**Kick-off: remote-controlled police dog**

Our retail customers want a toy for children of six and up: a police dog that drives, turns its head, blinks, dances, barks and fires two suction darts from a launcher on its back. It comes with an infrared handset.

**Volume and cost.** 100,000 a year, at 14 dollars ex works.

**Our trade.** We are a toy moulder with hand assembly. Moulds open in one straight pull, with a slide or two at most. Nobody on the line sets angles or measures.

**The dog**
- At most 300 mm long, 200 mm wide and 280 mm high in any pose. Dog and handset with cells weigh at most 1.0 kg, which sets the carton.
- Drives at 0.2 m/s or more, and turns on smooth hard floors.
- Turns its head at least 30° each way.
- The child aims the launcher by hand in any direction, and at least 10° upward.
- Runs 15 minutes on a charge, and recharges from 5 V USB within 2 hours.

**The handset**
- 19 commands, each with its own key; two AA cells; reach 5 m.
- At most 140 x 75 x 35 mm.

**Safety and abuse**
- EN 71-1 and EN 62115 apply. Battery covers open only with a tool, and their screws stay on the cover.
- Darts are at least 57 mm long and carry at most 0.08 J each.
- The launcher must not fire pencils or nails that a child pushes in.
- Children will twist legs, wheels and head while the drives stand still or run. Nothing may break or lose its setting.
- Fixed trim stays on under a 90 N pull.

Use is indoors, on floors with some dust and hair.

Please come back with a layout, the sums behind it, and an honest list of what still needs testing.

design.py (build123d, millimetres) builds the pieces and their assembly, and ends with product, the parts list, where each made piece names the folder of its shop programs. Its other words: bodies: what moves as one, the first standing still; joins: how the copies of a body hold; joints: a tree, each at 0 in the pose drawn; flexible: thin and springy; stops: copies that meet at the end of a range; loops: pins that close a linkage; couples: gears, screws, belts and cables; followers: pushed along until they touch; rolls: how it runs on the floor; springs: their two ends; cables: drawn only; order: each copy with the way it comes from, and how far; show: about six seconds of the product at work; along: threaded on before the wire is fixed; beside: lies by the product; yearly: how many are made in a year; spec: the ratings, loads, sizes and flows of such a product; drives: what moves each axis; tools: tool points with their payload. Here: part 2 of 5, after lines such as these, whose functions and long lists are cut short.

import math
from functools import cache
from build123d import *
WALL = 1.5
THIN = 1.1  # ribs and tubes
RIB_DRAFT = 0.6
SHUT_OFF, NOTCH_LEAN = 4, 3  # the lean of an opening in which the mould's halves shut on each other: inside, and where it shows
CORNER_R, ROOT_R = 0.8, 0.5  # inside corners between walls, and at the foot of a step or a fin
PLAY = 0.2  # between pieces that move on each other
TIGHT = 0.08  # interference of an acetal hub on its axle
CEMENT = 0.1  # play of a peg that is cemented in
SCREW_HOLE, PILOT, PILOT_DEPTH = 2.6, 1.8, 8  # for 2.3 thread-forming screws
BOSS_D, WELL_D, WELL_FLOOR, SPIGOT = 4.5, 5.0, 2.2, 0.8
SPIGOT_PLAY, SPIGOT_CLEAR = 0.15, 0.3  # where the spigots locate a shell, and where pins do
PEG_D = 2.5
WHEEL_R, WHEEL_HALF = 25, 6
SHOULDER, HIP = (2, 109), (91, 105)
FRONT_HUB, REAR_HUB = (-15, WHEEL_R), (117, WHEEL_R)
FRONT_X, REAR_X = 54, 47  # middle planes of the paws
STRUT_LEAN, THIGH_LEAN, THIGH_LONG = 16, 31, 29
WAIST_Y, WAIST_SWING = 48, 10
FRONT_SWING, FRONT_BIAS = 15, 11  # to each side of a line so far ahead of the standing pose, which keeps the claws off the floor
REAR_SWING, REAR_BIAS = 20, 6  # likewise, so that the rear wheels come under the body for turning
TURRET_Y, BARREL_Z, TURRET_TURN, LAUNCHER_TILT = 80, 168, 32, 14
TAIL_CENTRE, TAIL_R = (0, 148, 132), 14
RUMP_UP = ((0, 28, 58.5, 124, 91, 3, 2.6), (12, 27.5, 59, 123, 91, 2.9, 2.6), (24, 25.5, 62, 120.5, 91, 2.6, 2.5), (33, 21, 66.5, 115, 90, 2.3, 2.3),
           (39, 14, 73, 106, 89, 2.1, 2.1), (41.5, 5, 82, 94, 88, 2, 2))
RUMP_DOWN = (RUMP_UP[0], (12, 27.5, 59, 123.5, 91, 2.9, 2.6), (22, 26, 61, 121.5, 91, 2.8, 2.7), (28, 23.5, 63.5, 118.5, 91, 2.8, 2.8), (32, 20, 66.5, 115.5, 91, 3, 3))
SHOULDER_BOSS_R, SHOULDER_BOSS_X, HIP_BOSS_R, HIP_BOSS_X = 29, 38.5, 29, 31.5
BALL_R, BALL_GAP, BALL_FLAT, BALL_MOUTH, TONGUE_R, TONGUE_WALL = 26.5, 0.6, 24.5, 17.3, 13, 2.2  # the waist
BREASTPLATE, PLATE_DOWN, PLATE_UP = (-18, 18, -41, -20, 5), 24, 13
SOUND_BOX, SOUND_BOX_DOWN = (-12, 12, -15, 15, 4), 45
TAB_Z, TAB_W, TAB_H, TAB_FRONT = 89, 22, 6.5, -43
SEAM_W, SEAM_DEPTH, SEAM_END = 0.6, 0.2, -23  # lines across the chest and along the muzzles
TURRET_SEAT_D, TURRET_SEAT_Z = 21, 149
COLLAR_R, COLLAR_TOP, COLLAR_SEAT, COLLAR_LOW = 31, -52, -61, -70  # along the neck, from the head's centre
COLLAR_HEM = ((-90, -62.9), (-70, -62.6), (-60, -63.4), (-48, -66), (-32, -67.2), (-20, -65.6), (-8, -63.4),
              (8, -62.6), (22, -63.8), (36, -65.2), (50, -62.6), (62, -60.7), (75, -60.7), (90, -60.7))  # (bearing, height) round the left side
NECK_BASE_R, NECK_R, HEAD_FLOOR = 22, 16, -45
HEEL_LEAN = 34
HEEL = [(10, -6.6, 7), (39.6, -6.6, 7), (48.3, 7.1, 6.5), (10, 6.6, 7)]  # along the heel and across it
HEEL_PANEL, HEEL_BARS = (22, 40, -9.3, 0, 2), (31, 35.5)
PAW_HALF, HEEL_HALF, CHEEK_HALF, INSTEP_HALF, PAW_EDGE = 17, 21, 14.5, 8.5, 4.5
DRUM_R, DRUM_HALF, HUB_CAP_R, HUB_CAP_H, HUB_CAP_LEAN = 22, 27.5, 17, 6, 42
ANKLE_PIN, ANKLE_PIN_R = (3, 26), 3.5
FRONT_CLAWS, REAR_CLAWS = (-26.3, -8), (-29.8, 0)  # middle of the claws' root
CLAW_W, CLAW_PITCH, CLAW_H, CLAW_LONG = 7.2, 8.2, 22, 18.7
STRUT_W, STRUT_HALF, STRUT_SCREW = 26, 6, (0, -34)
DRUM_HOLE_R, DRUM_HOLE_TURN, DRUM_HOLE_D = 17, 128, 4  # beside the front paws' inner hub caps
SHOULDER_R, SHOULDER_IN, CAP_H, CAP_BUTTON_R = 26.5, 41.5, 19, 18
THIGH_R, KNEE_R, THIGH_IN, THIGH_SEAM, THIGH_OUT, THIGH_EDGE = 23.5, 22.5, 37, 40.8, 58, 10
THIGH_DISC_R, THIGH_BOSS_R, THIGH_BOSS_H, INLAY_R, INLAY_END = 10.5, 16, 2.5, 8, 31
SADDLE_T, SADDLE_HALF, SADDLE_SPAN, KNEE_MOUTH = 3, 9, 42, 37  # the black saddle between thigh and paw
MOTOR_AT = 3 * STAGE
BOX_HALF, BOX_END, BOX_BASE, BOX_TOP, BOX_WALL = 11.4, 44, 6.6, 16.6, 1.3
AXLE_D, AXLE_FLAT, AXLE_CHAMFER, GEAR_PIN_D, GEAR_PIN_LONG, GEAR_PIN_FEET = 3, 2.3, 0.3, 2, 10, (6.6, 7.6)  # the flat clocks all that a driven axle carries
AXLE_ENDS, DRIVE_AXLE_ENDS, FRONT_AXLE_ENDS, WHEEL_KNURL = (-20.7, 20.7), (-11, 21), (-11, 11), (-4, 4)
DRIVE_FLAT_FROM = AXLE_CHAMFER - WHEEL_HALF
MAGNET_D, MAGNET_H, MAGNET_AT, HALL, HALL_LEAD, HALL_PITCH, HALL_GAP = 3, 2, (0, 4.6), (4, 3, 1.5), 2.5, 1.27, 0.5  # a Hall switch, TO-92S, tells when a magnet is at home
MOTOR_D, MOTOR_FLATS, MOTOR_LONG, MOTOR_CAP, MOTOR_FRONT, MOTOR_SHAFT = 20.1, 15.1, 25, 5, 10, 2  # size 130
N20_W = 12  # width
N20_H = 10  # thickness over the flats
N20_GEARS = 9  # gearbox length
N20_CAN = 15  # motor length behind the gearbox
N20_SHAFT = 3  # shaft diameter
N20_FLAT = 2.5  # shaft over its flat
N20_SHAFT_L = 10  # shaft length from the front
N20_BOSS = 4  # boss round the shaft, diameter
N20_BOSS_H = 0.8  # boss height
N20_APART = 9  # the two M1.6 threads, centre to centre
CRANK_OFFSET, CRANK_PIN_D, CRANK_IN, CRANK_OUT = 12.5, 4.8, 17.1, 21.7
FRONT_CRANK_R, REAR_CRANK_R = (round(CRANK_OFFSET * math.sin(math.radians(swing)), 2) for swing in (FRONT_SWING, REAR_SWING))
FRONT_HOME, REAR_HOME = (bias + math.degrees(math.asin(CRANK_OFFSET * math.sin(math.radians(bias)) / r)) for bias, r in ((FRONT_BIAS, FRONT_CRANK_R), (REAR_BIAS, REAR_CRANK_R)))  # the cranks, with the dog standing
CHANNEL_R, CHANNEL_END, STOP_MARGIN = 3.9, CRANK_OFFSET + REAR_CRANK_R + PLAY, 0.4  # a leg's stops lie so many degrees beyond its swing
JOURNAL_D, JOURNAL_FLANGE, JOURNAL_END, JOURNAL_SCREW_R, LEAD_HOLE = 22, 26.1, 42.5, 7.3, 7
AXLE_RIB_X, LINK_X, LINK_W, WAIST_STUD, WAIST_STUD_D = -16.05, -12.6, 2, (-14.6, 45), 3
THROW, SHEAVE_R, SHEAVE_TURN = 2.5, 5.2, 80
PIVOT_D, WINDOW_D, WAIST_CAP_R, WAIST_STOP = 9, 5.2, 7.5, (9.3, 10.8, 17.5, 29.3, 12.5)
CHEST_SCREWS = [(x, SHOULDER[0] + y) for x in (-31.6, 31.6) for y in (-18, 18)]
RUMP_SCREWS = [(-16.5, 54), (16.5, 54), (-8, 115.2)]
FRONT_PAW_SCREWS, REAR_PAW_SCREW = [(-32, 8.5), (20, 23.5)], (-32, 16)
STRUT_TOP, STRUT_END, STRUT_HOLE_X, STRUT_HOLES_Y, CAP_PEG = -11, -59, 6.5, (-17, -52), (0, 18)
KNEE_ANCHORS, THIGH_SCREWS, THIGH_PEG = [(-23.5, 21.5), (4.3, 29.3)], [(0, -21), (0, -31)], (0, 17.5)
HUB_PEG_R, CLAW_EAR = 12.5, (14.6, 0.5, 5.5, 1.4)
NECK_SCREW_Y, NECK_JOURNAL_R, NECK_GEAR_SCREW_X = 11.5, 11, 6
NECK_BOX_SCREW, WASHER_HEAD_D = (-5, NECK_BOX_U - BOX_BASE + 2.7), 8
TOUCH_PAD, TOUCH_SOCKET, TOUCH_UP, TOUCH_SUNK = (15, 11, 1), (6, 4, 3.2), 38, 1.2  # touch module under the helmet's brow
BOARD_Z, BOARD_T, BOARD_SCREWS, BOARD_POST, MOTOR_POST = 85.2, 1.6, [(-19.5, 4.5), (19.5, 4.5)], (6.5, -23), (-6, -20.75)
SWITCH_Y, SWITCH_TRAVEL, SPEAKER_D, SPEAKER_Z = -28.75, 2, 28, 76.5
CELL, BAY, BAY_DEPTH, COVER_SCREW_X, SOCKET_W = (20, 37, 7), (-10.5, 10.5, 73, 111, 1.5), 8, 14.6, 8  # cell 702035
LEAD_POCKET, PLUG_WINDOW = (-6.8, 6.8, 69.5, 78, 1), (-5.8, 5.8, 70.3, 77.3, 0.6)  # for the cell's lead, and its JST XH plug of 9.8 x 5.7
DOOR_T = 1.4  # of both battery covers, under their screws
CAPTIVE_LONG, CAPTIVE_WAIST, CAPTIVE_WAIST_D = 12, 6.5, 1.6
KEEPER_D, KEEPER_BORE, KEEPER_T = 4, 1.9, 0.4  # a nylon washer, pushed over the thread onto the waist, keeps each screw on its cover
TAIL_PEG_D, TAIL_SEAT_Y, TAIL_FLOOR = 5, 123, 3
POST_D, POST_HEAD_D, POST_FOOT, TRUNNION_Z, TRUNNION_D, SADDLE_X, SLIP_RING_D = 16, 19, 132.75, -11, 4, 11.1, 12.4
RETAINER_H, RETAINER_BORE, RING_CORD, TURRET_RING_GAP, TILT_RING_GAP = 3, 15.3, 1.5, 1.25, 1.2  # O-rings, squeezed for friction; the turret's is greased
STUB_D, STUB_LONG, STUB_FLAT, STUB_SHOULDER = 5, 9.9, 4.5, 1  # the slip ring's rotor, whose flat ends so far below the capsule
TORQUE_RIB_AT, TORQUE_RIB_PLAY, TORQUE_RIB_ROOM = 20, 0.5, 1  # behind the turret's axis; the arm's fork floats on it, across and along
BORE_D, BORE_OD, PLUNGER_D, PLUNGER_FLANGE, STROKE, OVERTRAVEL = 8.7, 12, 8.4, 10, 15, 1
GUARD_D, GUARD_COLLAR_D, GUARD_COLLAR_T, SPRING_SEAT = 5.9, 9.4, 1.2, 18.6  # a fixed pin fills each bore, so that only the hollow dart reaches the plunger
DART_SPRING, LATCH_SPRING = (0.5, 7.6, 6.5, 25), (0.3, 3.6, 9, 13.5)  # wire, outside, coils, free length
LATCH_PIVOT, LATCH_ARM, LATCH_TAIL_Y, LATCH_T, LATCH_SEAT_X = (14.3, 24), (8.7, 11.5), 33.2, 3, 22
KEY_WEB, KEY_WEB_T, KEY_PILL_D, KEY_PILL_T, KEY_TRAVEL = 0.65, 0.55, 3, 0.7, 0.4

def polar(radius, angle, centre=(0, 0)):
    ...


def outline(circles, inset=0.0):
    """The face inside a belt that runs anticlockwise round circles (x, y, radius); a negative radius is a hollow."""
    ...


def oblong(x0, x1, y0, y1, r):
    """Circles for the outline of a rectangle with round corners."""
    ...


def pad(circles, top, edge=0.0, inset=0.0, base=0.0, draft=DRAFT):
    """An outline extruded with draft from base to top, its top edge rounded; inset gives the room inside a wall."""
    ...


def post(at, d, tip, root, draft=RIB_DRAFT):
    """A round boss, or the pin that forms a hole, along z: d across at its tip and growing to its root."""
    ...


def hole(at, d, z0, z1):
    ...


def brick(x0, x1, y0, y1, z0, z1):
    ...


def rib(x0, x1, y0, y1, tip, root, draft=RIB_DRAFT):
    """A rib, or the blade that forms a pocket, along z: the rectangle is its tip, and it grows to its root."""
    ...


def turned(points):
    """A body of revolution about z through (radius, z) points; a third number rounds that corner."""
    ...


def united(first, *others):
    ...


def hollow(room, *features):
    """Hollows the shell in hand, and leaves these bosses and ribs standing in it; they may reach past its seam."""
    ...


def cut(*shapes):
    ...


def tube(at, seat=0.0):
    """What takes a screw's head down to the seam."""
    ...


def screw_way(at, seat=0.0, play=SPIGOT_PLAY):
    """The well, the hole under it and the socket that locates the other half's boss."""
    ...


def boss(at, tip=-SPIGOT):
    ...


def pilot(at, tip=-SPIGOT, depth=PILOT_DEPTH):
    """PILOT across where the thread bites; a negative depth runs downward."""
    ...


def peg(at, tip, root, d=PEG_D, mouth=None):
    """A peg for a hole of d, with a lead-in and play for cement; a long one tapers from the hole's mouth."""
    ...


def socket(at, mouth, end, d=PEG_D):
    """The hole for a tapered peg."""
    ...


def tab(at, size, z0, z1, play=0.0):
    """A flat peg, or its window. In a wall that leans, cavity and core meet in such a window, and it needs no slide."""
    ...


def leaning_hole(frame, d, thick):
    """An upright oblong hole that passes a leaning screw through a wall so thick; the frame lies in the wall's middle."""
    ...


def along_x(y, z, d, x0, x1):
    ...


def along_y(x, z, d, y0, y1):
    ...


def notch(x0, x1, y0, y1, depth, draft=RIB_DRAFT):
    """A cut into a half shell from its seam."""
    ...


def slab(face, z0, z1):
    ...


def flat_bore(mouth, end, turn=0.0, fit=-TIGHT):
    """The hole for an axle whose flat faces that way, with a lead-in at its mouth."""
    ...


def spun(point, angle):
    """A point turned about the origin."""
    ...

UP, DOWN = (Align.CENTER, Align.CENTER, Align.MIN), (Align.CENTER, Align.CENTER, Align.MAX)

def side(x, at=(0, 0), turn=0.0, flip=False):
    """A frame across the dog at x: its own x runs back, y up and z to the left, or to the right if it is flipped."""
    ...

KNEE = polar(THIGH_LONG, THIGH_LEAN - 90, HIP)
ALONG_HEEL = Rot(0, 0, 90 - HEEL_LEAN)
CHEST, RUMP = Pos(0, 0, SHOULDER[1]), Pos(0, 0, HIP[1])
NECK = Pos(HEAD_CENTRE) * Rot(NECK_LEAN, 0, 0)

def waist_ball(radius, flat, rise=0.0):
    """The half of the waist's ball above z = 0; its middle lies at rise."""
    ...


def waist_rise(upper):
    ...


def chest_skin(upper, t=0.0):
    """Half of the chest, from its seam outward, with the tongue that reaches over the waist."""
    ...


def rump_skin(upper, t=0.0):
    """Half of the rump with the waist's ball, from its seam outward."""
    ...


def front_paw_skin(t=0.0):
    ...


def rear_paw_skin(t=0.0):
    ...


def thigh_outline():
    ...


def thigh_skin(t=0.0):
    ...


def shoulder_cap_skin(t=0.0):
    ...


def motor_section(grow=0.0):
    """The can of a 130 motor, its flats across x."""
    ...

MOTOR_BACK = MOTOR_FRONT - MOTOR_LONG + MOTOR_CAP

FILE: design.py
def steel_axle(ends, flat_from=None):
    with BuildPart() as axle:
        with Locations((0, 0, ends[0])):
            Cylinder(AXLE_D / 2, ends[1] - ends[0], align=UP)
        chamfer(axle.edges().filter_by(GeomType.CIRCLE), AXLE_CHAMFER)
        if flat_from is not None:
            cut(brick(AXLE_FLAT - AXLE_D / 2, AXLE_D, -AXLE_D, AXLE_D, flat_from, ends[1]))
    return axle.part


def make_axle():
    return steel_axle(AXLE_ENDS, AXLE_ENDS[0])


def make_drive_axle():
    """The wheel stops on the end of its flat."""
    return steel_axle(DRIVE_AXLE_ENDS, DRIVE_FLAT_FROM)


def make_front_axle():
    return steel_axle(FRONT_AXLE_ENDS)


def crank_arm(throw, flat):
    """Pressed on until the axle meets the floor of its bore."""
    with BuildPart() as crank:
        add(pad([(0, 0, 3.4), (throw, 0, 2.6)], CRANK_IN, base=CRANK_OUT, draft=1))
        add(hole((throw, 0), CRANK_PIN_D - PLAY, CRANK_OUT, JOURNAL_FLANGE - 1.6))
        cut(flat_bore(CRANK_IN, AXLE_ENDS[1], flat))
    return crank.part


def make_crank():
    return crank_arm(FRONT_CRANK_R, 0)


def make_rear_crank():
    return crank_arm(REAR_CRANK_R, 180)


JOURNAL_SCREWS = [(0, -JOURNAL_SCREW_R), (0, JOURNAL_SCREW_R)]


def make_journal():
    """Carries a leg; the crank's pin runs in the channel on its flange."""
    back, near, far = JOURNAL_FLANGE - 1.4, 2 * CRANK_OFFSET - CHANNEL_END, CHANNEL_END
    with BuildPart() as journal:
        add(slab(outline([(0, 0, JOURNAL_D / 2 + 2), (far, 0, CHANNEL_R + 0.6)]), back, JOURNAL_FLANGE))
        add(slab(outline([(near, 0, CHANNEL_R), (far, 0, CHANNEL_R)]), CRANK_OUT + 0.3, back))
        cut(slab(outline([(near, 0, CRANK_PIN_D / 2), (far, 0, CRANK_PIN_D / 2)]), CRANK_OUT, back))
        add(post((0, 0), JOURNAL_D - 0.3, JOURNAL_END, JOURNAL_FLANGE))
        cut(post((0, 0), JOURNAL_D - 3.6, JOURNAL_FLANGE, JOURNAL_END + 1).cut(*(pad([(x, y, BOSS_D / 2 + 0.1), (x, 2 * y, BOSS_D / 2 + 0.1)], JOURNAL_END + 2, base=back, draft=RIB_DRAFT) for x, y in JOURNAL_SCREWS)))
        cut(hole((0, 0), LEAD_HOLE, 0, JOURNAL_END), *(pilot(at, JOURNAL_END, JOURNAL_FLANGE - JOURNAL_END) for at in JOURNAL_SCREWS))
    return journal.part


def make_eccentric():
    """Slides on the axle's flat; its sleeve spaces it off the gearbox, and leaves room for the clutch hub's gate."""
    flange, end, keyed = LINK_W + PLAY + 1.2, BOX_BASE - 2 * PLAY - LINK_X, 6
    with BuildPart() as eccentric:
        with Locations((THROW, 0)):
            Cylinder(SHEAVE_R, LINK_W + PLAY, align=UP)
        with Locations((THROW, 0, LINK_W + PLAY)):
            Cylinder(SHEAVE_R + 1.2, 1.2, align=UP)
        add(post((0, 0), AXLE_D + 2.5, end, flange))
        cut(post((0, 0), AXLE_D + 0.65, keyed, end), flat_bore(keyed, 0, FRONT_HOME - SHEAVE_TURN, 0.04))
    return eccentric.part


SHOULDER_CRANK, HIP_CRANK = (SHOULDER[0] + CRANK_OFFSET, SHOULDER[1]), (HIP[0] + CRANK_OFFSET, HIP[1])
SHEAVE = polar(THROW, SHEAVE_TURN, SHOULDER_CRANK)
LINK_END = (WAIST_STUD[1] - SHEAVE[0], HIP[1] - SHEAVE[1])


def make_waist_link():
    with BuildPart() as link:
        with BuildSketch():
            Circle(SHEAVE_R + 1.9)
            add(outline([(0, 0, 3.2), (*LINK_END, 2.4)]))
            Circle(SHEAVE_R + PLAY / 2, mode=Mode.SUBTRACT)
        extrude(amount=LINK_W)
        add(post(LINK_END, WAIST_STUD_D - 0.05, -4.2, 0))
    return link.part


TREADS, TYRE_T, TYRE_STRETCH = 24, 2, 0.45


def wheel_disc(r, rim, half):
    inside = r - rim
    return turned([(0, -WHEEL_HALF), (2.9, -WHEEL_HALF), (3, -0.75, CORNER_R), (inside, -0.75, CORNER_R), (inside + 0.1, -half), (r - 0.06, -half), (r, 0),
                   (r - 0.06, half), (inside + 0.1, half), (inside, 0.75, CORNER_R), (3, 0.75, CORNER_R), (2.9, WHEEL_HALF), (0, WHEEL_HALF)])


def treads():
    return [Rot(0, 0, 360 * (k + (way > 0) / 2) / TREADS) * rib(WHEEL_R - 0.5, WHEEL_R + 1, -0.6, 0.6, 1.2 * way, WHEEL_HALF * way, 1) for way in (1, -1) for k in range(TREADS)]


def make_rear_wheel():
    with BuildPart() as wheel:
        add(wheel_disc(WHEEL_R - TYRE_T, WALL, WHEEL_HALF - 1))
        cut(flat_bore(-WHEEL_HALF, WHEEL_HALF))
    return wheel.part


def make_front_wheel():
    """Hard and slippery, so that it skids when the rear wheels turn the dog."""
    with BuildPart() as wheel:
        add(wheel_disc(WHEEL_R, TYRE_T, WHEEL_HALF - 0.5))
        cut(hole((0, 0), AXLE_D - TIGHT, -10, 10), *treads())
    return wheel.part


def make_tyre():
    """Stretched on over the rear wheel's rim."""
    r, half = WHEEL_R - TYRE_T - TYRE_STRETCH, WHEEL_HALF - 0.5
    with BuildPart() as tyre:
        add(turned([(r, -half), (WHEEL_R - 0.1, -half, 1), (WHEEL_R, 0), (WHEEL_R - 0.1, half, 1), (r, half)]))
        cut(*treads())
    return tyre.part


# ---------------------------------------------------------------- Bought units and springs
def make_motor():
    with BuildPart() as motor:
        extrude(motor_section(), MOTOR_LONG - MOTOR_CAP, dir=(0, 0, -1))
        add(slab(motor_section(-0.5), -MOTOR_LONG, MOTOR_CAP - MOTOR_LONG))
        Cylinder(3.05, 1.6, align=UP)
        Cylinder(MOTOR_SHAFT / 2 + 0.02, 5.2, mode=Mode.SUBTRACT)
        with Locations((0, 0, -MOTOR_LONG)):
            Cylinder(3.05, 1.5, align=DOWN)
            with Locations((0, 6.6), (0, -6.6)):
                Box(2, 0.4, 3, align=DOWN)  # terminals
    return motor.part


def make_motor_shaft():
    with BuildPart() as shaft:
        with Locations((0, 0, -2.5)):
            Cylinder(MOTOR_SHAFT / 2, 11.5, align=UP)
        chamfer(shaft.edges().group_by(Axis.Z)[-1], 0.2)
    return shaft.part


def n20_can(grow=0.0):
    return outline([(0, 0, N20_W / 2 + grow)]).intersect(outline(oblong(-20, 20, -N20_H / 2 - grow, N20_H / 2 + grow, 1))).faces()[0]


def n20_shaft(grow=0.0):
    """3 mm, 2.5 over the flat."""
    return outline([(0, 0, 1.5 + grow)]).intersect(outline(oblong(-5, 5, -5, 1 + grow, 1))).faces()[0]


def make_n20_motor():
    end = -N20_GEARS - N20_CAN
    with BuildPart() as motor:
        Box(N20_W, N20_H, 1.5, align=DOWN)  # front plate
        with Locations((0, 0, -N20_GEARS + 1)):
            Box(N20_W, N20_H, 1, align=DOWN)
        with Locations((N20_W / 2 - 1.1, 1.1 - N20_H / 2, -0.5), (1.1 - N20_W / 2, N20_H / 2 - 1.1, -0.5)):
            Cylinder(1, N20_GEARS - 1, align=DOWN)  # posts between the plates
        with Locations((-1.8, -1.8, 0.8 - N20_GEARS)):
            Cylinder(2.9, 3.2, align=UP)  # a middle gear
        Cylinder(N20_BOSS / 2, N20_BOSS_H, align=UP)
        Cylinder(N20_SHAFT / 2 + 0.03, 4, mode=Mode.SUBTRACT)
        with Locations((-N20_APART / 2, 0, 0), (N20_APART / 2, 0, 0)):
            Cylinder(0.8, 4, mode=Mode.SUBTRACT)
        with BuildSketch(Plane.XY.offset(-N20_GEARS)):
            Circle(N20_W / 2)
            Rectangle(N20_W + 1, N20_H, mode=Mode.INTERSECT)
        extrude(amount=-N20_CAN)
        with Locations((0, 0, end)):
            Cylinder(2.5, 1, align=DOWN)  # rear bearing
        with Locations((-4, 0, end), (4, 0, end)):
            Box(0.4, 1.8, 3, align=DOWN)  # terminals
    return motor.part


def make_n20_shaft():
    with BuildPart() as shaft:
        with Locations((0, 0, -4.5)):
            Cylinder(N20_SHAFT / 2, N20_SHAFT_L + 4.5, align=UP)
        with Locations((0, N20_FLAT - N20_SHAFT / 2, N20_BOSS_H + 0.2)):
            Box(N20_SHAFT, N20_SHAFT, N20_SHAFT_L, align=(Align.CENTER, Align.MIN, Align.MIN), mode=Mode.SUBTRACT)
        with BuildSketch(Plane.XY.offset(-4.5)):
            Circle(3.3)
            with PolarLocations(3.5, 22):
                Rectangle(0.9, 0.5)  # teeth of the last gear
        extrude(amount=2.8)
    return shaft.part


def tapping_screw(length):
    with BuildPart() as screw:
        add(turned([(0, -length), (0.25, -length), (1.15, 1.8 - length), (1.15, 0), (2.2, 0), (2.2, 1.1), (1.45, 1.9), (0, 1.9)]))
        with Locations((0, 0, 1.9)):
            Box(2.4, 0.6, 1.1, align=DOWN, mode=Mode.SUBTRACT)
            Box(0.6, 2.4, 1.1, align=DOWN, mode=Mode.SUBTRACT)
    return screw.part


def make_screw():
    return tapping_screw(8)


def make_short_screw():
    return tapping_screw(6)


def make_long_screw():
    return tapping_screw(16)

def make_captive_screw():
    with BuildPart() as screw:
        add(tapping_screw(CAPTIVE_LONG))
        cut(hole((0, 0), 3, -CAPTIVE_WAIST, 0).cut(hole((0, 0), CAPTIVE_WAIST_D, -CAPTIVE_WAIST, 0)))
    return screw.part


def make_retaining_washer():
    with BuildPart() as washer:
        Cylinder(KEEPER_D / 2, KEEPER_T, align=DOWN)
        Hole(KEEPER_BORE / 2)
    return washer.part


def make_washer_screw():
    with BuildPart() as screw:
        add(tapping_screw(8))
        Cylinder(WASHER_HEAD_D / 2, 0.6, align=UP)
    return screw.part


def make_gear_pin():
    with BuildPart() as pin:
        Cylinder(GEAR_PIN_D / 2, GEAR_PIN_LONG, align=UP)
        chamfer(pin.edges().filter_by(GeomType.CIRCLE), 0.2)
    return pin.part


def make_speaker():
    r = SPEAKER_D / 2
    with BuildPart() as speaker:
        add(turned([(0, 1.4), (4.5, 2), (r - 2, 0.6), (r - 2, 0), (r, 0), (r, 1.1), (r - 2.3, 1.1), (11, 3.1), (6.75, 3.1), (6.75, 5), (0, 5)]))
        with Locations((0, 8.8, 3.1)):
            Box(5, 3, 0.6, align=UP)  # terminals
    return speaker.part


def make_cell():
    with BuildPart() as cell:
        Box(*CELL, align=UP)
        fillet(cell.edges().filter_by(Axis.Y), 1.5)
    return cell.part


def make_switch():
    with BuildPart() as body:
        Box(8.6, 4.4, 4.4, align=UP)
        with Locations((0, -1.7, 2.2)):
            Box(2.1 + SWITCH_TRAVEL, 1, 1.6, mode=Mode.SUBTRACT)
    return body.part


def make_switch_lever():
    with BuildPart() as lever:
        Box(2, 4.95, 1.5, align=(Align.CENTER, Align.MAX, Align.CENTER))
    return lever.part


def make_charge_socket():
    """For a 3.5 x 1.35 plug; the rump's wall lies between its flange and its body."""
    with BuildPart() as inlet:
        Box(SOCKET_W + 2, SOCKET_W + 2, 1, align=UP)
        Box(SOCKET_W - 2, SOCKET_W - 2, 1.9, align=DOWN)
        with Locations((0, 0, -1.9)):
            Box(SOCKET_W, SOCKET_W, 7, align=DOWN)
        cut(hole((0, 0), 3.7, -7, 2).cut(hole((0, 0), 1.3, -8, 0)))
    return inlet.part


def make_receiver():
    with BuildPart() as receiver:
        add(turned([(0, 0), (2.9, 0), (2.9, 1), (2.5, 1), (2.5, 6, 2), (0, 6)]))
    return receiver.part


def make_touch_pad():
    """Senses through z = 0; the chip and the socket for its lead are on its back."""
    with BuildPart() as module:
        Box(*TOUCH_PAD, align=DOWN)
        with Locations((0, (TOUCH_PAD[1] - TOUCH_SOCKET[1]) / 2, -TOUCH_PAD[2])):
            Box(*TOUCH_SOCKET, align=DOWN)
        with Locations((0, -2, -TOUCH_PAD[2])):
            Box(2.9, 1.6, 1.1, align=DOWN)
    return module.part


def make_key_pill():
    with BuildPart() as pill:
        Cylinder(KEY_PILL_D / 2, KEY_PILL_T, align=UP)
    return pill.part


def make_slip_ring():
    with BuildPart() as capsule:
        Cylinder(SLIP_RING_D / 2, 15, align=UP)
        Cylinder(2.55, 10, mode=Mode.SUBTRACT)
    return capsule.part


def make_slip_ring_rotor():
    with BuildPart() as rotor:
        Cylinder(STUB_D / 2, STUB_LONG)
        with Locations((0, STUB_FLAT, -STUB_SHOULDER)):
            Box(STUB_D, STUB_D, STUB_LONG, align=DOWN, mode=Mode.SUBTRACT)
    return rotor.part


def o_ring(bore):
    with BuildPart() as ring:
        Torus((bore + RING_CORD) / 2, RING_CORD / 2)
    return ring.part


def make_turret_ring():
    return o_ring(POST_D)


def make_tilt_ring():
    return o_ring(TRUNNION_D)


def make_magnet():
    with BuildPart() as magnet:
        Cylinder(MAGNET_D / 2, MAGNET_H, align=UP)
        chamfer(magnet.edges().filter_by(GeomType.CIRCLE), 0.15)
    return magnet.part


def make_hall_switch():
    """Senses through z = 0; its cropped leads run along y."""
    with BuildPart() as switch:
        Box(*HALL, align=DOWN)
        with Locations([(k * HALL_PITCH, (HALL[1] + HALL_LEAD) / 2, -HALL[2] / 2) for k in (-1, 0, 1)]):
            Box(0.4, HALL_LEAD, 0.4)
    return switch.part


def coil(spring, length):
    with BuildPart() as coils:
        Cylinder(spring[1] / 2, length, align=UP)
        Hole(spring[1] / 2 - spring[0])
    return coils.part


DART_SPRING_LONG, LATCH_SPRING_LONG = SPRING_SEAT - PLUNGER_FLANGE - WALL, LATCH_SEAT_X - LATCH_ARM[1]


def make_dart_spring():
    return coil(DART_SPRING, DART_SPRING_LONG)


def make_latch_spring():
    return coil(LATCH_SPRING, LATCH_SPRING_LONG)

# ---------------------------------------------------------------- Legs
HUB_PEGS = [polar(HUB_PEG_R, HUB_CAP_LEAN), polar(-HUB_PEG_R, HUB_CAP_LEAN)]
STRUT_IN_PAW = Pos(SHOULDER[0] - FRONT_HUB[0], SHOULDER[1] - FRONT_HUB[1]) * Rot(0, 0, -STRUT_LEAN)
ANKLE_POSTS = [tuple((STRUT_IN_PAW * Pos(x, STRUT_HOLES_Y[1])).position)[:2] for x in (STRUT_HOLE_X, -STRUT_HOLE_X)]
ANKLE_SEAT = STRUT_HALF + 0.1
FRONT_PAW_WELLS = [*((at, 0) for at in FRONT_PAW_SCREWS), (ANKLE_POSTS[0], ANKLE_SEAT)]
REAR_PAW_SCREWS = [REAR_PAW_SCREW, spun(HEEL[2][:2], 90 - HEEL_LEAN)]
CLAWS_HALF = CLAW_PITCH + CLAW_W / 2


def claw_notch(root):
    y, z = root
    return notch(y - CLAW_LONG, y + 0.1, z - CLAW_H / 2 - 0.1, z + CLAW_H / 2 + 0.1, CLAWS_HALF + 0.15, NOTCH_LEAN)


def claw_seat(root):
    """The block that takes the claws' ear, and the cuts for the claws and for that ear."""
    (y, z), (reach, low, high, thick) = root, CLAW_EAR
    block = rib(y - thick - 1.3, y + 1.3, z + low - 1.3, z + high + 1.3, CLAWS_HALF + 0.3, 30)
    return block, [claw_notch(root), brick(y - thick - 0.08, y + 0.08, z + low - 0.08, z + high + 0.08, 5, reach + 0.1)]


def axle_way(tip=WHEEL_HALF + 0.3):
    """The axle runs in its narrow end."""
    return post((0, 0), AXLE_D + PLAY, tip, DRUM_HALF + 1)


def wheel_slot():
    return post((0, 0), 2 * WHEEL_R + 2, WHEEL_HALF + 0.2, -1, SHUT_OFF)


def ankle_slot():
    return STRUT_IN_PAW * notch(-STRUT_W / 2 - 0.1, STRUT_W / 2 + 0.1, STRUT_END - 0.2, -20, ANKLE_SEAT, NOTCH_LEAN)


def paw_holes():
    return [wheel_slot(), *(hole(at, PEG_D, DRUM_HALF - 3, DRUM_HALF + 1) for at in HUB_PEGS)]


@cache
def front_paw_half(inner):
    block, claw_cuts = claw_seat(FRONT_CLAWS)
    if inner:
        fixings, holes = [*(tube(*spot) for spot in FRONT_PAW_WELLS), post(FRONT_PAW_SCREWS[1], 8.4, 0, 30)], [screw_way(*spot) for spot in FRONT_PAW_WELLS]
        holes.append(hole(polar(DRUM_HOLE_R, DRUM_HOLE_TURN), DRUM_HOLE_D, DRUM_HALF - 6, DRUM_HALF + 1))
    else:
        fixings = [*(boss(at, -seat - SPIGOT) for at, seat in FRONT_PAW_WELLS), boss(ANKLE_POSTS[1], -STRUT_HALF)]
        holes = [*(pilot(at, -seat - SPIGOT, 12 + seat) for at, seat in FRONT_PAW_WELLS), pilot(ANKLE_POSTS[1], -STRUT_HALF, 17)]
    with BuildPart() as paw:
        add(front_paw_skin())
        add(pad([(*ANKLE_PIN, ANKLE_PIN_R)], CHEEK_HALF + 1.5, 0.6, base=CHEEK_HALF - 0.5, draft=5))
        cut(ankle_slot().cut(*fixings))
        hollow(front_paw_skin(WALL), block, post((0, 0), AXLE_D + 2.8, WHEEL_HALF + 0.3, 30), *fixings)
        cut(*claw_cuts, *paw_holes(), axle_way(), *holes)
    return paw.part


def make_front_paw_outer_left():
    return front_paw_half(False)


def make_front_paw_inner_left():
    return mirror(front_paw_half(True), Plane.XY)


def make_front_paw_outer_right():
    return mirror(front_paw_half(False), Plane.XY)


def make_front_paw_inner_right():
    return front_paw_half(True)


KNEE_IN_PAW = Pos(KNEE[0] - REAR_HUB[0], KNEE[1] - REAR_HUB[1])
SADDLE_TURN = -64
KNEE_LEAD_WAY = KNEE_IN_PAW * Rot(0, 0, -34)  # points from the knee to the motor
KNEE_TONGUE_HALF = 2


def knee_tongue():
    return [(*KNEE_ANCHORS[0], 3.8), (0, 0, -WHEEL_R - 0.8), (*KNEE_ANCHORS[1], 3.6), (-6, 37, 5), (-17, 30, 4)]


def knee_slot():
    return slab(outline(knee_tongue(), -0.15), -1, KNEE_TONGUE_HALF + 0.1)


def knee_lead_notch():
    return KNEE_LEAD_WAY * notch(22, 29, -2, 2, 6, NOTCH_LEAN)


@cache
def rear_paw_half(inner):
    block, claw_cuts = claw_seat(REAR_CLAWS)
    if inner:
        motor_end = MOTOR_LONG - MOTOR_FRONT + 0.1
        fixings = [*map(tube, REAR_PAW_SCREWS), *(boss(at, -KNEE_TONGUE_HALF - 1) for at in KNEE_ANCHORS), post((0, 0), AXLE_D + 2.8, WHEEL_HALF + 0.3, 30),
                   *(ALONG_HEEL * rib(MOTOR_AT + x, MOTOR_AT + x + 1.2, -3, 3, motor_end, 30) for x in (-6, 4.8))]
        holes = [*map(screw_way, REAR_PAW_SCREWS), *(pilot(at, -KNEE_TONGUE_HALF - 1, 14) for at in KNEE_ANCHORS), knee_lead_notch(), axle_way()]
    else:
        cradle = ALONG_HEEL * rib(29, 30.2, -20, 20, BOX_TOP - 4, 30).cut(notch(20, 40, -BOX_HALF - 0.03, BOX_HALF + 0.03, BOX_TOP + 0.1))
        fixings = [*map(boss, REAR_PAW_SCREWS), post((0, 0), AXLE_D + 2.8, BOX_TOP + 0.1, 30), cradle]
        holes = [*(pilot(at, depth=14) for at in REAR_PAW_SCREWS), axle_way(BOX_TOP + 0.1)]
    with BuildPart() as paw:
        add(rear_paw_skin())
        add(ALONG_HEEL * pad(oblong(*HEEL_PANEL), HEEL_HALF + 0.6, base=HEEL_HALF - 0.5, draft=20))
        add([ALONG_HEEL * rib(x, x + 2.2, HEEL_PANEL[2] + 1.2, HEEL_PANEL[3] - 1.2, HEEL_HALF + 1.6, HEEL_HALF, 10) for x in HEEL_BARS])
        cut(knee_slot().cut(*fixings))
        hollow(rear_paw_skin(WALL), block, *fixings)
        cut(*claw_cuts, *paw_holes(), *holes)
    return paw.part


def make_rear_paw_outer_left():
    return rear_paw_half(False)


def make_rear_paw_inner_left():
    return mirror(rear_paw_half(True), Plane.XY)


def make_rear_paw_outer_right():
    return mirror(rear_paw_half(False), Plane.XY)


def make_rear_paw_inner_right():
    return rear_paw_half(True)


def make_claws():
    """z runs forward from their root."""
    reach, low, high, thick = CLAW_EAR
    half, top = CLAW_W / 2, CLAW_H / 2
    with BuildPart() as claws:
        for x in (-CLAW_PITCH, 0, CLAW_PITCH):
            with BuildPart(mode=Mode.PRIVATE) as claw:
                add(rib(x - half + 0.35, x + half - 0.35, 0.35 - top, top - 0.35, CLAW_LONG, 0, 1))
                fillet(claw.edges().group_by(Axis.Z)[-1].sort_by(Axis.Y)[-1], 5)
                fillet([e for e in claw.edges() if e.center().Z > 1 and e.center().Y > 1 - top and abs(e.center().X - x) > 2], 1.4)
            add(claw.part)
        add(rib(-CLAW_PITCH, CLAW_PITCH, 0.7 - top, top - 2.5, CLAW_LONG - 4, 0, 1))  # joins the three
        add(brick(-reach, reach, low, high, 0, thick))
        cut(*(pad(oblong(x - half + 1.3, x + half - 1.3, 1.4 - top, top - 2.6, 1), CLAW_LONG - 2.6, 0.7, base=-0.5, draft=1) for x in (-CLAW_PITCH, 0, CLAW_PITCH)))
    return claws.part


def make_hub_cap():
    """Its lugs and bar lie along x."""
    r, h = HUB_CAP_R, HUB_CAP_H
    with BuildPart() as cap:
        add(turned([(0, 0), (r, 0), (r - 0.2, 2.2, 1.5), (12.6, h, 1.5), (9.8, h, 0.5), (9.2, h - 1.6), (0, h - 1.6)]))
        add([pad(oblong(x - 3.4, x + 3.4, -5.5, 5.5, 2), h - 0.4, 1.2, draft=4) for x in (2 - r, r - 2)])
        add(rib(-9.6, 9.6, -2, 2, h - 0.7, h - 1.8, 10))
        room = united(turned([(0, -1), (r - 1.2, -1), (r - 1.45, 1.6), (12, h - 1.4), (11, h - 1.4), (10.4, h - 3), (0, h - 3)]), *(rib(s * 11.5, s * (r - 0.1), -3.8, 3.8, h - 1.9, -1, 2) for s in (-1, 1)))
        cut(room.cut(*(post((x, 0), 3.2, 0.1, h) for x in (-HUB_PEG_R, HUB_PEG_R))))
        add([peg((x, 0), -2.4, 0.5) for x in (-HUB_PEG_R, HUB_PEG_R)])
    return cap.part


STRUT_HOLES = [(x, y) for x in (-STRUT_HOLE_X, STRUT_HOLE_X) for y in STRUT_HOLES_Y]


def strut_skin(t=0.0):
    return pad(oblong(-STRUT_W / 2, STRUT_W / 2, STRUT_END, STRUT_TOP, 2.5), STRUT_HALF, max(1.2, t + CORNER_R), t)


def strut_shell(fixing, screw_hole):
    with BuildPart() as strut:
        add(strut_skin())
        hollow(strut_skin(WALL), rib(-0.55, 0.55, STRUT_END, STRUT_TOP, 0, STRUT_HALF), fixing)
        cut(screw_hole, *(hole(at, BOSS_D + 0.5, 0, STRUT_HALF + 1) for at in STRUT_HOLES))
    return strut.part


def make_strut_half():
    return strut_shell(boss(STRUT_SCREW), pilot(STRUT_SCREW, depth=STRUT_HALF + SPIGOT - 1.2))


def make_strut_back():
    return strut_shell(tube(STRUT_SCREW), screw_way(STRUT_SCREW))


CAP_PEGS = [CAP_PEG, *((x, STRUT_HOLES_Y[0]) for x in (-STRUT_HOLE_X, STRUT_HOLE_X))]
HOUSING_DEPTH, HOUSING_SEAT = FRONT_X - SHOULDER_IN, FRONT_X - JOURNAL_END


def journal_holes(lean, z0, z1):
    """For the journal's screws, on the left leg and on the right."""
    return [hole(spun(at, turn), SCREW_HOLE, z0, z1) for at in JOURNAL_SCREWS for turn in (lean, -lean)]


def strut_notch():
    return notch(-STRUT_W / 2 - 0.1, STRUT_W / 2 + 0.1, -SHOULDER_R - 1, -SHOULDER_R / 2, STRUT_HALF + 0.1, NOTCH_LEAN)


def housing_skin(t=0.0):
    return pad([(0, 0, SHOULDER_R)], HOUSING_DEPTH, max(1.2, t + CORNER_R), t, draft=1)


def housing_socket():
    return hole((0, 0), JOURNAL_D - 0.1, HOUSING_SEAT, HOUSING_DEPTH + 1)


def make_shoulder_housing():
    with BuildPart() as housing:
        add(housing_skin())
        posts = [boss(at, -STRUT_HALF) for at in CAP_PEGS]
        cut(strut_notch().cut(*posts))
        hollow(housing_skin(WALL), post((0, 0), JOURNAL_D + 2.4, HOUSING_SEAT - WALL, HOUSING_DEPTH), *posts)
        floor = housing.faces().filter_by(Plane.XY).filter_by_position(Axis.Z, HOUSING_DEPTH - WALL - 0.1, HOUSING_DEPTH - WALL + 0.1)[0]
        fillet([edge for foot in floor.inner_wires() for edge in foot.edges()], ROOT_R)
        cut(housing_socket(), *journal_holes(STRUT_LEAN + FRONT_BIAS, 0, HOUSING_DEPTH), *(socket(at, -STRUT_HALF, HOUSING_SEAT - 1) for at in CAP_PEGS))
    return housing.part


def make_shoulder_cap():
    with BuildPart() as cap:
        add(shoulder_cap_skin())
        cut(strut_notch())
        hollow(shoulder_cap_skin(WALL), *(post(at, 3.6, STRUT_HALF + 0.1, CAP_H) for at in CAP_PEGS))
        add([peg(at, STRUT_HALF - 5, STRUT_HALF + 1, mouth=STRUT_HALF) for at in CAP_PEGS])
    return cap.part


def joint_ring(radius, width, edge):
    bore = JOURNAL_D / 2 + 0.15
    with BuildPart() as ring:
        add(turned([(bore, 0), (radius, 0), (radius - 0.1, width, edge), (radius - edge - 1.4, width), (radius - edge - 1.5, 1.2, ROOT_R), (bore + 1.3, 1.2, ROOT_R), (bore + 1.2, width), (bore + 0.1, width)]))
    return ring.part


def make_shoulder_ring():
    return joint_ring(SHOULDER_R + 0.5, SHOULDER_IN - SHOULDER_BOSS_X - 0.3, 1)


def make_hip_ring():
    return joint_ring(THIGH_R + 3, THIGH_IN - HIP_BOSS_X - 0.3, 3)


THIGH_SEAT = REAR_X - THIGH_SEAM + KNEE_TONGUE_HALF + 0.1  # the screws' tubes end on the knee link's web
THIGH_TOP = THIGH_OUT - THIGH_SEAM


def inlay_outline(grow=0.0):
    return outline([(0, -INLAY_END, INLAY_R), (0, -INLAY_R, INLAY_R)], -grow).cut(outline([(0, 0, THIGH_BOSS_R + 0.2 - grow)])).faces()[0]


def thigh_wells():
    """Their straight mouths locate the inlay's pegs."""
    floor, mouth, r = THIGH_SEAT + WELL_FLOOR, THIGH_TOP - 3.4, WELL_D / 2
    return [Pos(*at) * turned([(0, floor), (r - 0.06, floor), (r, mouth), (r, THIGH_TOP + 1), (0, THIGH_TOP + 1)]) for at in THIGH_SCREWS]


def thigh_recesses():
    top = THIGH_TOP + THIGH_BOSS_H
    return [slab(inlay_outline(0.1), THIGH_TOP - 0.5, THIGH_TOP + 3), hole((0, 0), 2 * THIGH_DISC_R + 0.2, top - 0.5, top + 1)]


@cache
def thigh_outer():
    with BuildPart() as thigh:
        add(thigh_skin())
        hollow(thigh_skin(WALL), *(tube(at, THIGH_SEAT) for at in THIGH_SCREWS), post(THIGH_PEG, 3.6, 4.1, 30))
        add(peg(THIGH_PEG, -1, 5, mouth=4))
        cut(knee_gap())
        cut(*thigh_wells(), *thigh_recesses(), hole((0, 0), PEG_D, 5, 30))
        cut(*(hole(at, SCREW_HOLE, 0, THIGH_TOP) for at in THIGH_SCREWS), *(hole(at, BOSS_D + SPIGOT_PLAY, 0, THIGH_SEAT + SPIGOT) for at in THIGH_SCREWS))
    return thigh.part


def sector(radius, span):
    """A face about the origin that reaches so many degrees to each side of +x."""
    arc = Edge.make_three_point_arc(*(polar(radius, k * span) for k in (-1, 0, 1)))
    return Face(Wire([Edge.make_line((0, 0), arc @ 0), arc, Edge.make_line(arc @ 1, (0, 0))]))


def knee_gap():
    """The mouth in the thigh's end that the knee link passes."""
    mouth = Pos(0, -THIGH_LONG) * Rot(0, 0, SADDLE_TURN - THIGH_LEAN) * sector(KNEE_R + 1, KNEE_MOUTH + 2)
    return extrude(mouth.moved(Pos(0, 0, -1)), REAR_X - THIGH_SEAM + KNEE_TONGUE_HALF + 1.1, dir=(0, 0, 1), taper=NOTCH_LEAN, mode=Mode.PRIVATE).cut(hole((0, -THIGH_LONG), 2 * KNEE_R - 7, -2, 20))


def make_thigh_left():
    return thigh_outer()


def make_thigh_right():
    return mirror(thigh_outer(), Plane.XY)


def thigh_back_skin(t=0.0):
    return pad(thigh_outline(), THIGH_SEAM - THIGH_IN, 2, t)


def thigh_socket():
    return post((0, 0), JOURNAL_D - 0.1, THIGH_SEAM - JOURNAL_END, 6, 1)


def make_thigh_back():
    tip = -THIGH_SEAT - SPIGOT
    spine = rib(-WALL / 2, WALL / 2, THIGH_SCREWS[0][1] + 4, 0.5 - THIGH_LONG - KNEE_R, 2 * KNEE_TONGUE_HALF + PLAY - THIGH_SEAT, 6)  # bears the knee link's web
    with BuildPart() as back:
        add(thigh_back_skin())
        hollow(thigh_back_skin(WALL), post((0, 0), JOURNAL_D + 2.6, THIGH_SEAM - JOURNAL_END - WALL, 6, 1), *(boss(at, tip) for at in THIGH_SCREWS), boss(THIGH_PEG, -4), spine)
        cut(thigh_socket(), hole((0, 0), LEAD_HOLE, -6, 0), *journal_holes(THIGH_LEAN - REAR_BIAS, -6, 0), socket(THIGH_PEG, -4, 2), *(pilot(at, tip, 9.5) for at in THIGH_SCREWS))
    return back.part


def make_thigh_disc():
    with BuildPart() as disc:
        add(pad([(0, 0, THIGH_DISC_R)], 1.6, 0.5, draft=2))
        cut(*(pad([(-reach, y, 0.8), (reach, y, 0.8)], 1.1, base=2, draft=10) for y, reach in ((-4.5, 5), (0, 7.5), (4.5, 5))))
        add(peg((0, 0), -2.5, 0.5))
    return disc.part


def make_thigh_inlay():
    with BuildPart() as inlay:
        extrude(inlay_outline(), 1.1, dir=(0, 0, 1))
        add([peg(at, -2.8, 0.5, WELL_D) for at in THIGH_SCREWS])
        cut(*(hole(at, WELL_D - 2, -3, 0) for at in THIGH_SCREWS))
    return inlay.part


@cache
def knee_link():
    """Drawn about the left rear hub. The thigh's bosses hold its web, and the paw's its tongue."""
    hip = (HIP[0] - REAR_HUB[0], HIP[1] - REAR_HUB[1])
    screws = [polar(-y, THIGH_LEAN - 90, hip) for _, y in THIGH_SCREWS]
    saddle, r = KNEE_IN_PAW * Rot(0, 0, SADDLE_TURN), KNEE_R + 0.2
    with BuildPart() as link:
        add(saddle * (turned([(r, 0), (r + SADDLE_T, 0), (r + SADDLE_T - 0.15, SADDLE_HALF, 0.8), (r + 0.15, SADDLE_HALF)]).rotate(Axis.Z, 143) & extrude(sector(40, SADDLE_SPAN), SADDLE_HALF + 1, dir=(0, 0, 1), taper=1, mode=Mode.PRIVATE)))
        add(saddle * slab(sector(r + 1, KNEE_MOUTH), 0, KNEE_TONGUE_HALF))
        add(KNEE_IN_PAW * hole((0, 0), 2 * KNEE_R - 5, 0, KNEE_TONGUE_HALF))
        add(slab(outline(knee_tongue()), 0, KNEE_TONGUE_HALF).cut(KNEE_IN_PAW * hole((0, 0), 2 * r + 2, -1, 5)))
        cut(post(hip, 2 * THIGH_R - 12, 0, 10, 1), *(hole(at, BOSS_D + 0.25, -1, 10) for at in (*screws, *KNEE_ANCHORS)))
        mirror(about=Plane.XY)
        cut(KNEE_LEAD_WAY * rib(20, 28, -2, 2, -KNEE_TONGUE_HALF, -12, 1))
    return link.part


def make_knee_link_left():
    return knee_link()


def make_knee_link_right():
    return mirror(knee_link(), Plane.XY)

# ---------------------------------------------------------------- Chest, rump and tail
def journal_ribs(y, swing):
    """Bearings for both journals, and the stops that take the load off the cranks when the dog is pressed down."""
    stop = CHANNEL_END * math.sin(math.radians(swing + STOP_MARGIN)) + CHANNEL_R
    return [*(rib(s * (JOURNAL_FLANGE + 0.45), s * (JOURNAL_FLANGE + 0.45 + THIN), y - 13, y + 13, 0, 45) for s in (-1, 1)),
            *(rib(s * (CRANK_OUT + 0.5), s * (CRANK_OUT + 2.4), y + 11, y + 20, stop, 45) for s in (-1, 1))]


def journal_bore(y):
    return [along_x(y, 0, JOURNAL_D + 0.3, s * JOURNAL_FLANGE, s * JOURNAL_END) for s in (-1, 1)]


def gearbox_cradle(crank_y, motor_rib=True, behind=3):
    """Ribs that hold a gearbox lying on the seam, its motor ahead, and that bear the free end of its axle."""
    half = WALL / 2
    ribs = [rib(BOX_BASE - 2.2, BOX_TOP + 2.2, crank_y + behind, crank_y + behind + THIN, BOX_HALF - 4, 50).cut(notch(BOX_BASE - 0.05, BOX_TOP + 0.05, crank_y, crank_y + 12, BOX_HALF + 0.05)),
            rib(AXLE_RIB_X - WALL / 2, AXLE_RIB_X + WALL / 2, crank_y - 4.5, crank_y + 4.5, 0, 50).cut(along_x(crank_y, 0, AXLE_D + PLAY, -20, 0))]
    if motor_rib:
        y, x = crank_y - MOTOR_AT, MOTOR_BACK - half - PLAY  # behind the can, which it keeps in its seat
        ribs.append(rib(x - half, x + half, y - 9.5, y + 9.5, 0, 50).cut(side(0, (y, 0)) * slab(motor_section(-0.42), -20, 0)))
    return ribs


def link_guides():
    """Two fins on the axle's rib keep the waist link on its eccentric."""
    return [rib(AXLE_RIB_X, LINK_X - 0.35, SHOULDER_CRANK[0] + s * 3.2, SHOULDER_CRANK[0] + s * 4.5, 0, 50) for s in (-1, 1)]


def waist_hollow(upper):
    return waist_ball(BALL_R + BALL_GAP, BALL_FLAT + PLAY, waist_rise(upper))


def pivot_hole():
    return hole((0, WAIST_Y), PIVOT_D + PLAY, 0, 40)


NECK_SCREWS = [(0, -NECK_SCREW_Y), (0, NECK_SCREW_Y)]


def neck_holes():
    return [leaning_hole(CHEST.inverse() * NECK * Pos(*at, COLLAR_SEAT - WALL / 2), d + 0.1, WALL) for at, d in zip((*NECK_SCREWS, (0, 0)), (SCREW_HOLE, SCREW_HOLE, LEAD_HOLE))]


def make_chest_upper():
    with BuildPart() as chest:
        add(chest_skin(True))
        hollow(chest_skin(True, WALL), *journal_ribs(SHOULDER[0], FRONT_SWING), *gearbox_cradle(SHOULDER_CRANK[0]), *link_guides(), *map(boss, CHEST_SCREWS))
        cut(waist_hollow(True))
        cut(*journal_bore(SHOULDER[0]), pivot_hole(), *neck_holes(), *(pilot(at, depth=18) for at in CHEST_SCREWS))
    return chest.part


def tab_window():
    """In the lower chest, measured from its seam."""
    z, half = SHOULDER[1] - TAB_Z, 2.7 + SWITCH_TRAVEL / 2
    return brick(-half - SWITCH_TRAVEL / 2, half - SWITCH_TRAVEL / 2, TAB_FRONT - 30, BREASTPLATE[2] + 3.3, z - 2, z + 2)


@cache
def chest_seam():
    """The line that runs from the tab to each shoulder."""
    z = SHOULDER[1] - TAB_Z
    band = brick(-40, 40, -50, SEAM_END, z - SEAM_W / 2, z + SEAM_W / 2)
    return band.cut(chest_skin(False, SEAM_DEPTH))

@cache
def chest_lower_half():
    board, speaker = SHOULDER[1] - BOARD_Z, SHOULDER[1] - SPEAKER_Z
    ring = post((0, 0), SPEAKER_D + 2.4, speaker - 2, 50).cut(hole((0, 0), SPEAKER_D, 0, speaker), post((0, 0), SPEAKER_D - 3.5, 52, speaker - 1))
    x0, x1, y0, y1, tip = WAIST_STOP
    stops = [rib(s * x0, s * x1, y0, y1, tip, 50) for s in (-1, 1)]  # meet the ball's mouth just beyond the waist's swing
    with BuildPart() as chest:
        add(chest_skin(False))
        hollow(chest_skin(False, WALL), *journal_ribs(SHOULDER[0], FRONT_SWING), *gearbox_cradle(SHOULDER_CRANK[0], False), *link_guides(), *map(tube, CHEST_SCREWS), ring,
               post(MOTOR_POST, 3.6, MOTOR_D / 2 + 0.05, 50), post(BOARD_POST, 2.6, board, 50), *(boss(at, board) for at in BOARD_SCREWS), *stops)
        cut(waist_hollow(False).cut(*stops))
        cut(chest_seam())
        cut(*journal_bore(SHOULDER[0]), pivot_hole(), tab_window(), *map(screw_way, CHEST_SCREWS), *(pilot(at, board, 7.5) for at in BOARD_SCREWS))
        cut(*(slab(outline([(-6.5, y, 1), (6.5, y, 1)]), SOUND_BOX_DOWN - 2, SOUND_BOX_DOWN + 1) for y in range(-8, 9, 4)))  # the speaker's grille
    return chest.part


def make_chest_lower():
    return mirror(chest_lower_half(), Plane.XY)


def rump_ribs():
    x, y = WAIST_STUD
    stud = rib(x - THIN / 2, x + THIN / 2, y - 4, y + 3.3, 0, 30).cut(along_x(y, 0, WAIST_STUD_D + 0.3, -30, 0))
    return [*journal_ribs(HIP[0], REAR_SWING), *gearbox_cradle(HIP_CRANK[0], behind=7.3), stud]


def ball_mouth():
    """Opens the waist's ball to the chest, for the link and the leads."""
    return rib(-30, 30, 0, WAIST_Y - BALL_MOUTH, -1, 30, SHUT_OFF)


def rump_notches():
    back = RUMP_UP[0][3]
    return [*journal_bore(HIP[0]), ball_mouth(), brick(0.95 - SOCKET_W / 2, SOCKET_W / 2 - 0.95, back - 3, back + 1, -1, SOCKET_W / 2 - 0.95)]


def pivot():
    return hole((0, WAIST_Y), PIVOT_D, BALL_FLAT - 0.5, BALL_FLAT + TONGUE_WALL + 2 * PLAY)


TURRET_BEARING = (32, TURRET_SEAT_Z - HIP[1])  # above the rump's seam
RECEIVER_Z = BALL_FLAT - 5.5


def turret_seat():
    return post((0, TURRET_Y), TURRET_SEAT_D, TURRET_BEARING[1], TURRET_BEARING[0] + 3, 1)


def tail_boss():
    z = TAIL_CENTRE[2] - HIP[1]
    return Pos(0, 0, z) * Rot(-90, 0, 0) * post((0, 0), 10, TAIL_SEAT_Y, TAIL_SEAT_Y - 9, 4)


def tail_hole():
    """The seat of the tail's peg, and the pilot for its screw."""
    z = TAIL_CENTRE[2] - HIP[1]
    return united(along_y(0, z, TAIL_PEG_D, TAIL_SEAT_Y - 4, TAIL_SEAT_Y + 40), Pos(0, 0, z) * Rot(-90, 0, 0) * pilot((0, 0), TAIL_SEAT_Y - 4, -10))


def window_sockets():
    """For the receiver, from inside, and for the cap over it."""
    top = BALL_FLAT + TONGUE_WALL + 2 * PLAY
    return [socket((0, WAIST_Y), mouth, (RECEIVER_Z + top) / 2, WINDOW_D) for mouth in (RECEIVER_Z, top)]


def turret_bore():
    return post((0, TURRET_Y), POST_D + PLAY, TURRET_BEARING[1] + 1, TURRET_BEARING[0] - 1)


def make_rump_upper():
    lug_front, lug_tip = TAIL_SEAT_Y - 15, TAIL_CENTRE[2] - HIP[1] - BOSS_D / 2 - 1.2
    tail_lug = rib(-BOSS_D / 2, BOSS_D / 2, lug_front, TAIL_SEAT_Y, lug_tip, 50)  # takes the tail's screw
    torque_rib = rib(-THIN / 2, THIN / 2, TURRET_Y + TORQUE_RIB_AT, lug_front, lug_tip, 50)  # stands in the torque arm's fork
    with BuildPart() as rump:
        add([rump_skin(True), pivot(), turret_seat(), tail_boss()])
        hollow(rump_skin(True, WALL), *rump_ribs(), *map(boss, RUMP_SCREWS), tail_lug, torque_rib, post((0, TURRET_Y), POST_D + 4.4, TURRET_BEARING[0], 50), post((0, WAIST_Y), WINDOW_D + 2.6, RECEIVER_Z, 30))
        cut(*rump_notches(), turret_bore(), tail_hole(), *window_sockets(), *(pilot(at, depth=16) for at in RUMP_SCREWS))
    return rump.part


BELLY = RUMP_DOWN[-1][0]
COVER_SCREWS = [(x, HIP[0]) for x in (-COVER_SCREW_X, COVER_SCREW_X)]


def cell_bay(wall=0.0):
    """With the pocket at its front, in which the cell's lead turns."""
    return united(*(pad(oblong(x0 - wall, x1 + wall, y0 - wall, y1 + wall, r + wall), BELLY - BAY_DEPTH - wall, CORNER_R, base=BELLY + 1, draft=1) for x0, x1, y0, y1, r in (BAY, LEAD_POCKET)))


def captive_pilot(at, mouth):
    """Takes the retaining washer, and clears the thread as far as the screw's waist reaches."""
    thread = mouth + DOOR_T - CAPTIVE_WAIST
    return united(hole(at, KEEPER_D + 0.3, mouth - KEEPER_T - 0.1, mouth + 1), post(at, SCREW_HOLE, thread, mouth + 1), pilot(at, thread, CAPTIVE_WAIST - CAPTIVE_LONG - 0.8))


def cover_pilots():
    return [captive_pilot(at, BELLY) for at in COVER_SCREWS]


@cache
def rump_lower_half():
    lugs = [pad([(x, y, BOSS_D / 2 + 0.5), (x * 0.8, y, BOSS_D / 2 + 0.5)], BELLY - CAPTIVE_LONG - 0.6, base=BELLY, draft=1) for x, y in COVER_SCREWS]
    with BuildPart() as rump:
        add([rump_skin(False), pivot()])
        hollow(rump_skin(False, WALL), *rump_ribs(), *map(tube, RUMP_SCREWS), cell_bay(1.3), *lugs)
        cut(*rump_notches(), cell_bay(), *cover_pilots(), hole((0, WAIST_Y), WINDOW_D, 10, BALL_FLAT + 1), *map(screw_way, RUMP_SCREWS))
        cut(slab(outline(oblong(*PLUG_WINDOW)), BELLY - BAY_DEPTH - 3, BELLY - 1))
    return rump.part


def make_rump_lower():
    return mirror(rump_lower_half(), Plane.XY)


def make_battery_cover():
    with BuildPart() as cover:
        add(pad(oblong(-18, 18, -21.5, 22.5, 8), 2.6, 1.8, draft=8))
        cut(pad(oblong(BAY[0], BAY[1], -20, 20, 3), 0.9, base=-1, draft=3))
        with Locations([(x, 0, 2.6) for x, _ in COVER_SCREWS]):
            CounterBoreHole(SCREW_HOLE / 2, 2.35, 2.6 - DOOR_T)
    return cover.part


TAB_BACK = SWITCH_Y - 3.8 - BREASTPLATE[2]


def make_chest_tab():
    """z runs forward from the switch."""
    face, front = TAB_BACK, SWITCH_Y - 3 - TAB_FRONT
    with BuildPart() as button:
        add(pad([(x, 0, TAB_H / 2) for x in (TAB_H / 2 - TAB_W / 2, TAB_W / 2 - TAB_H / 2)], front, 1.5, base=face, draft=8))
        add(rib(-2.4, 2.4, -1.7, 1.7, 0, face))
        cut(tab((0, 0), (2 + CEMENT, 1.5 + CEMENT), -1, 4))
    return button.part


def make_waist_cap():
    with BuildPart() as cap:
        add(turned([(0, 0), (WAIST_CAP_R, 0), (WAIST_CAP_R - 0.3, 1.5, 0.9), (0, 2.2)]))
        add(peg((0, 0), -2.6, 0.5, WINDOW_D, 0))
        cut(hole((0, 0), WINDOW_D - 2.6, -3, 0))
    return cap.part


TAIL_LONG = TAIL_CENTRE[1] - TAIL_SEAT_Y


def hemisphere(radius):
    return Solid.make_sphere(radius, angle1=0, angle2=90)


def make_tail():
    """The ball's front half with the stem, which a screw draws onto the rump."""
    with BuildPart() as tail:
        add([hemisphere(TAIL_R), turned([(0, 10), (5.2, 10), (4.6, TAIL_LONG - 6), (4.4, TAIL_LONG), (0, TAIL_LONG)]), peg((0, 0), TAIL_LONG + 3.4, TAIL_LONG - 1, TAIL_PEG_D)])
        cut(hemisphere(TAIL_R - 2), post((0, 0), WELL_D, TAIL_LONG - TAIL_FLOOR, 5, 2), hole((0, 0), 2 * TAIL_R - 2.2, -1, 2.6), hole((0, 0), SCREW_HOLE, 5, TAIL_LONG + 4))
    return tail.part


def make_tail_cap():
    r = TAIL_R - 1.1 - CEMENT / 2
    with BuildPart() as cap:
        add([hemisphere(TAIL_R), turned([(0, 0), (r, 0), (r, -2), (r - 0.3, -2.5), (0, -2.5)])])
        cut(hemisphere(TAIL_R - 2.2), hole((0, 0), 2 * TAIL_R - 4.4, -3, 0))
    return cap.part


def collar_skin(t=0.0):
    top, corner = COLLAR_TOP - t, WALL * (t >= WALL)
    return turned([(0, COLLAR_LOW), (COLLAR_R + 0.8 - t, COLLAR_LOW), (COLLAR_R - 0.3 - t, top - 2.2 + t / 2, corner), (COLLAR_R - 3.5 - t / 3, top, corner), (0, top)])


def under_hem():
    """All that lies below the collar's hem, which follows the chest."""
    line = [*COLLAR_HEM, *((180 - bearing, z) for bearing, z in COLLAR_HEM[-2:0:-1])]
    edges = [Edge.make_spline([(*polar(COLLAR_R + reach, bearing), z) for bearing, z in line], periodic=True, parameters=[*(bearing for bearing, _ in line), 270]) for reach in (-4, 4)]
    return Solid.extrude(Face.make_surface_from_curves(*edges), (0, 0, -12))


def make_collar():
    with BuildPart() as collar:
        add(collar_skin())
        cut(collar_skin(WALL).cut(*(post(at, WELL_D + 0.6, COLLAR_SEAT, COLLAR_TOP) for at in NECK_SCREWS)))
        cut(under_hem())
        cut(hole((0, 0), LEAD_HOLE, COLLAR_SEAT, 0), *(post(at, SCREW_HOLE, COLLAR_TOP, COLLAR_SEAT - 1) for at in NECK_SCREWS))
    return collar.part


NECK_TOP = HEAD_FLOOR + WALL + 0.35
NECK_GEAR_SCREWS = [(-NECK_GEAR_SCREW_X, 0), (NECK_GEAR_SCREW_X, 0)]
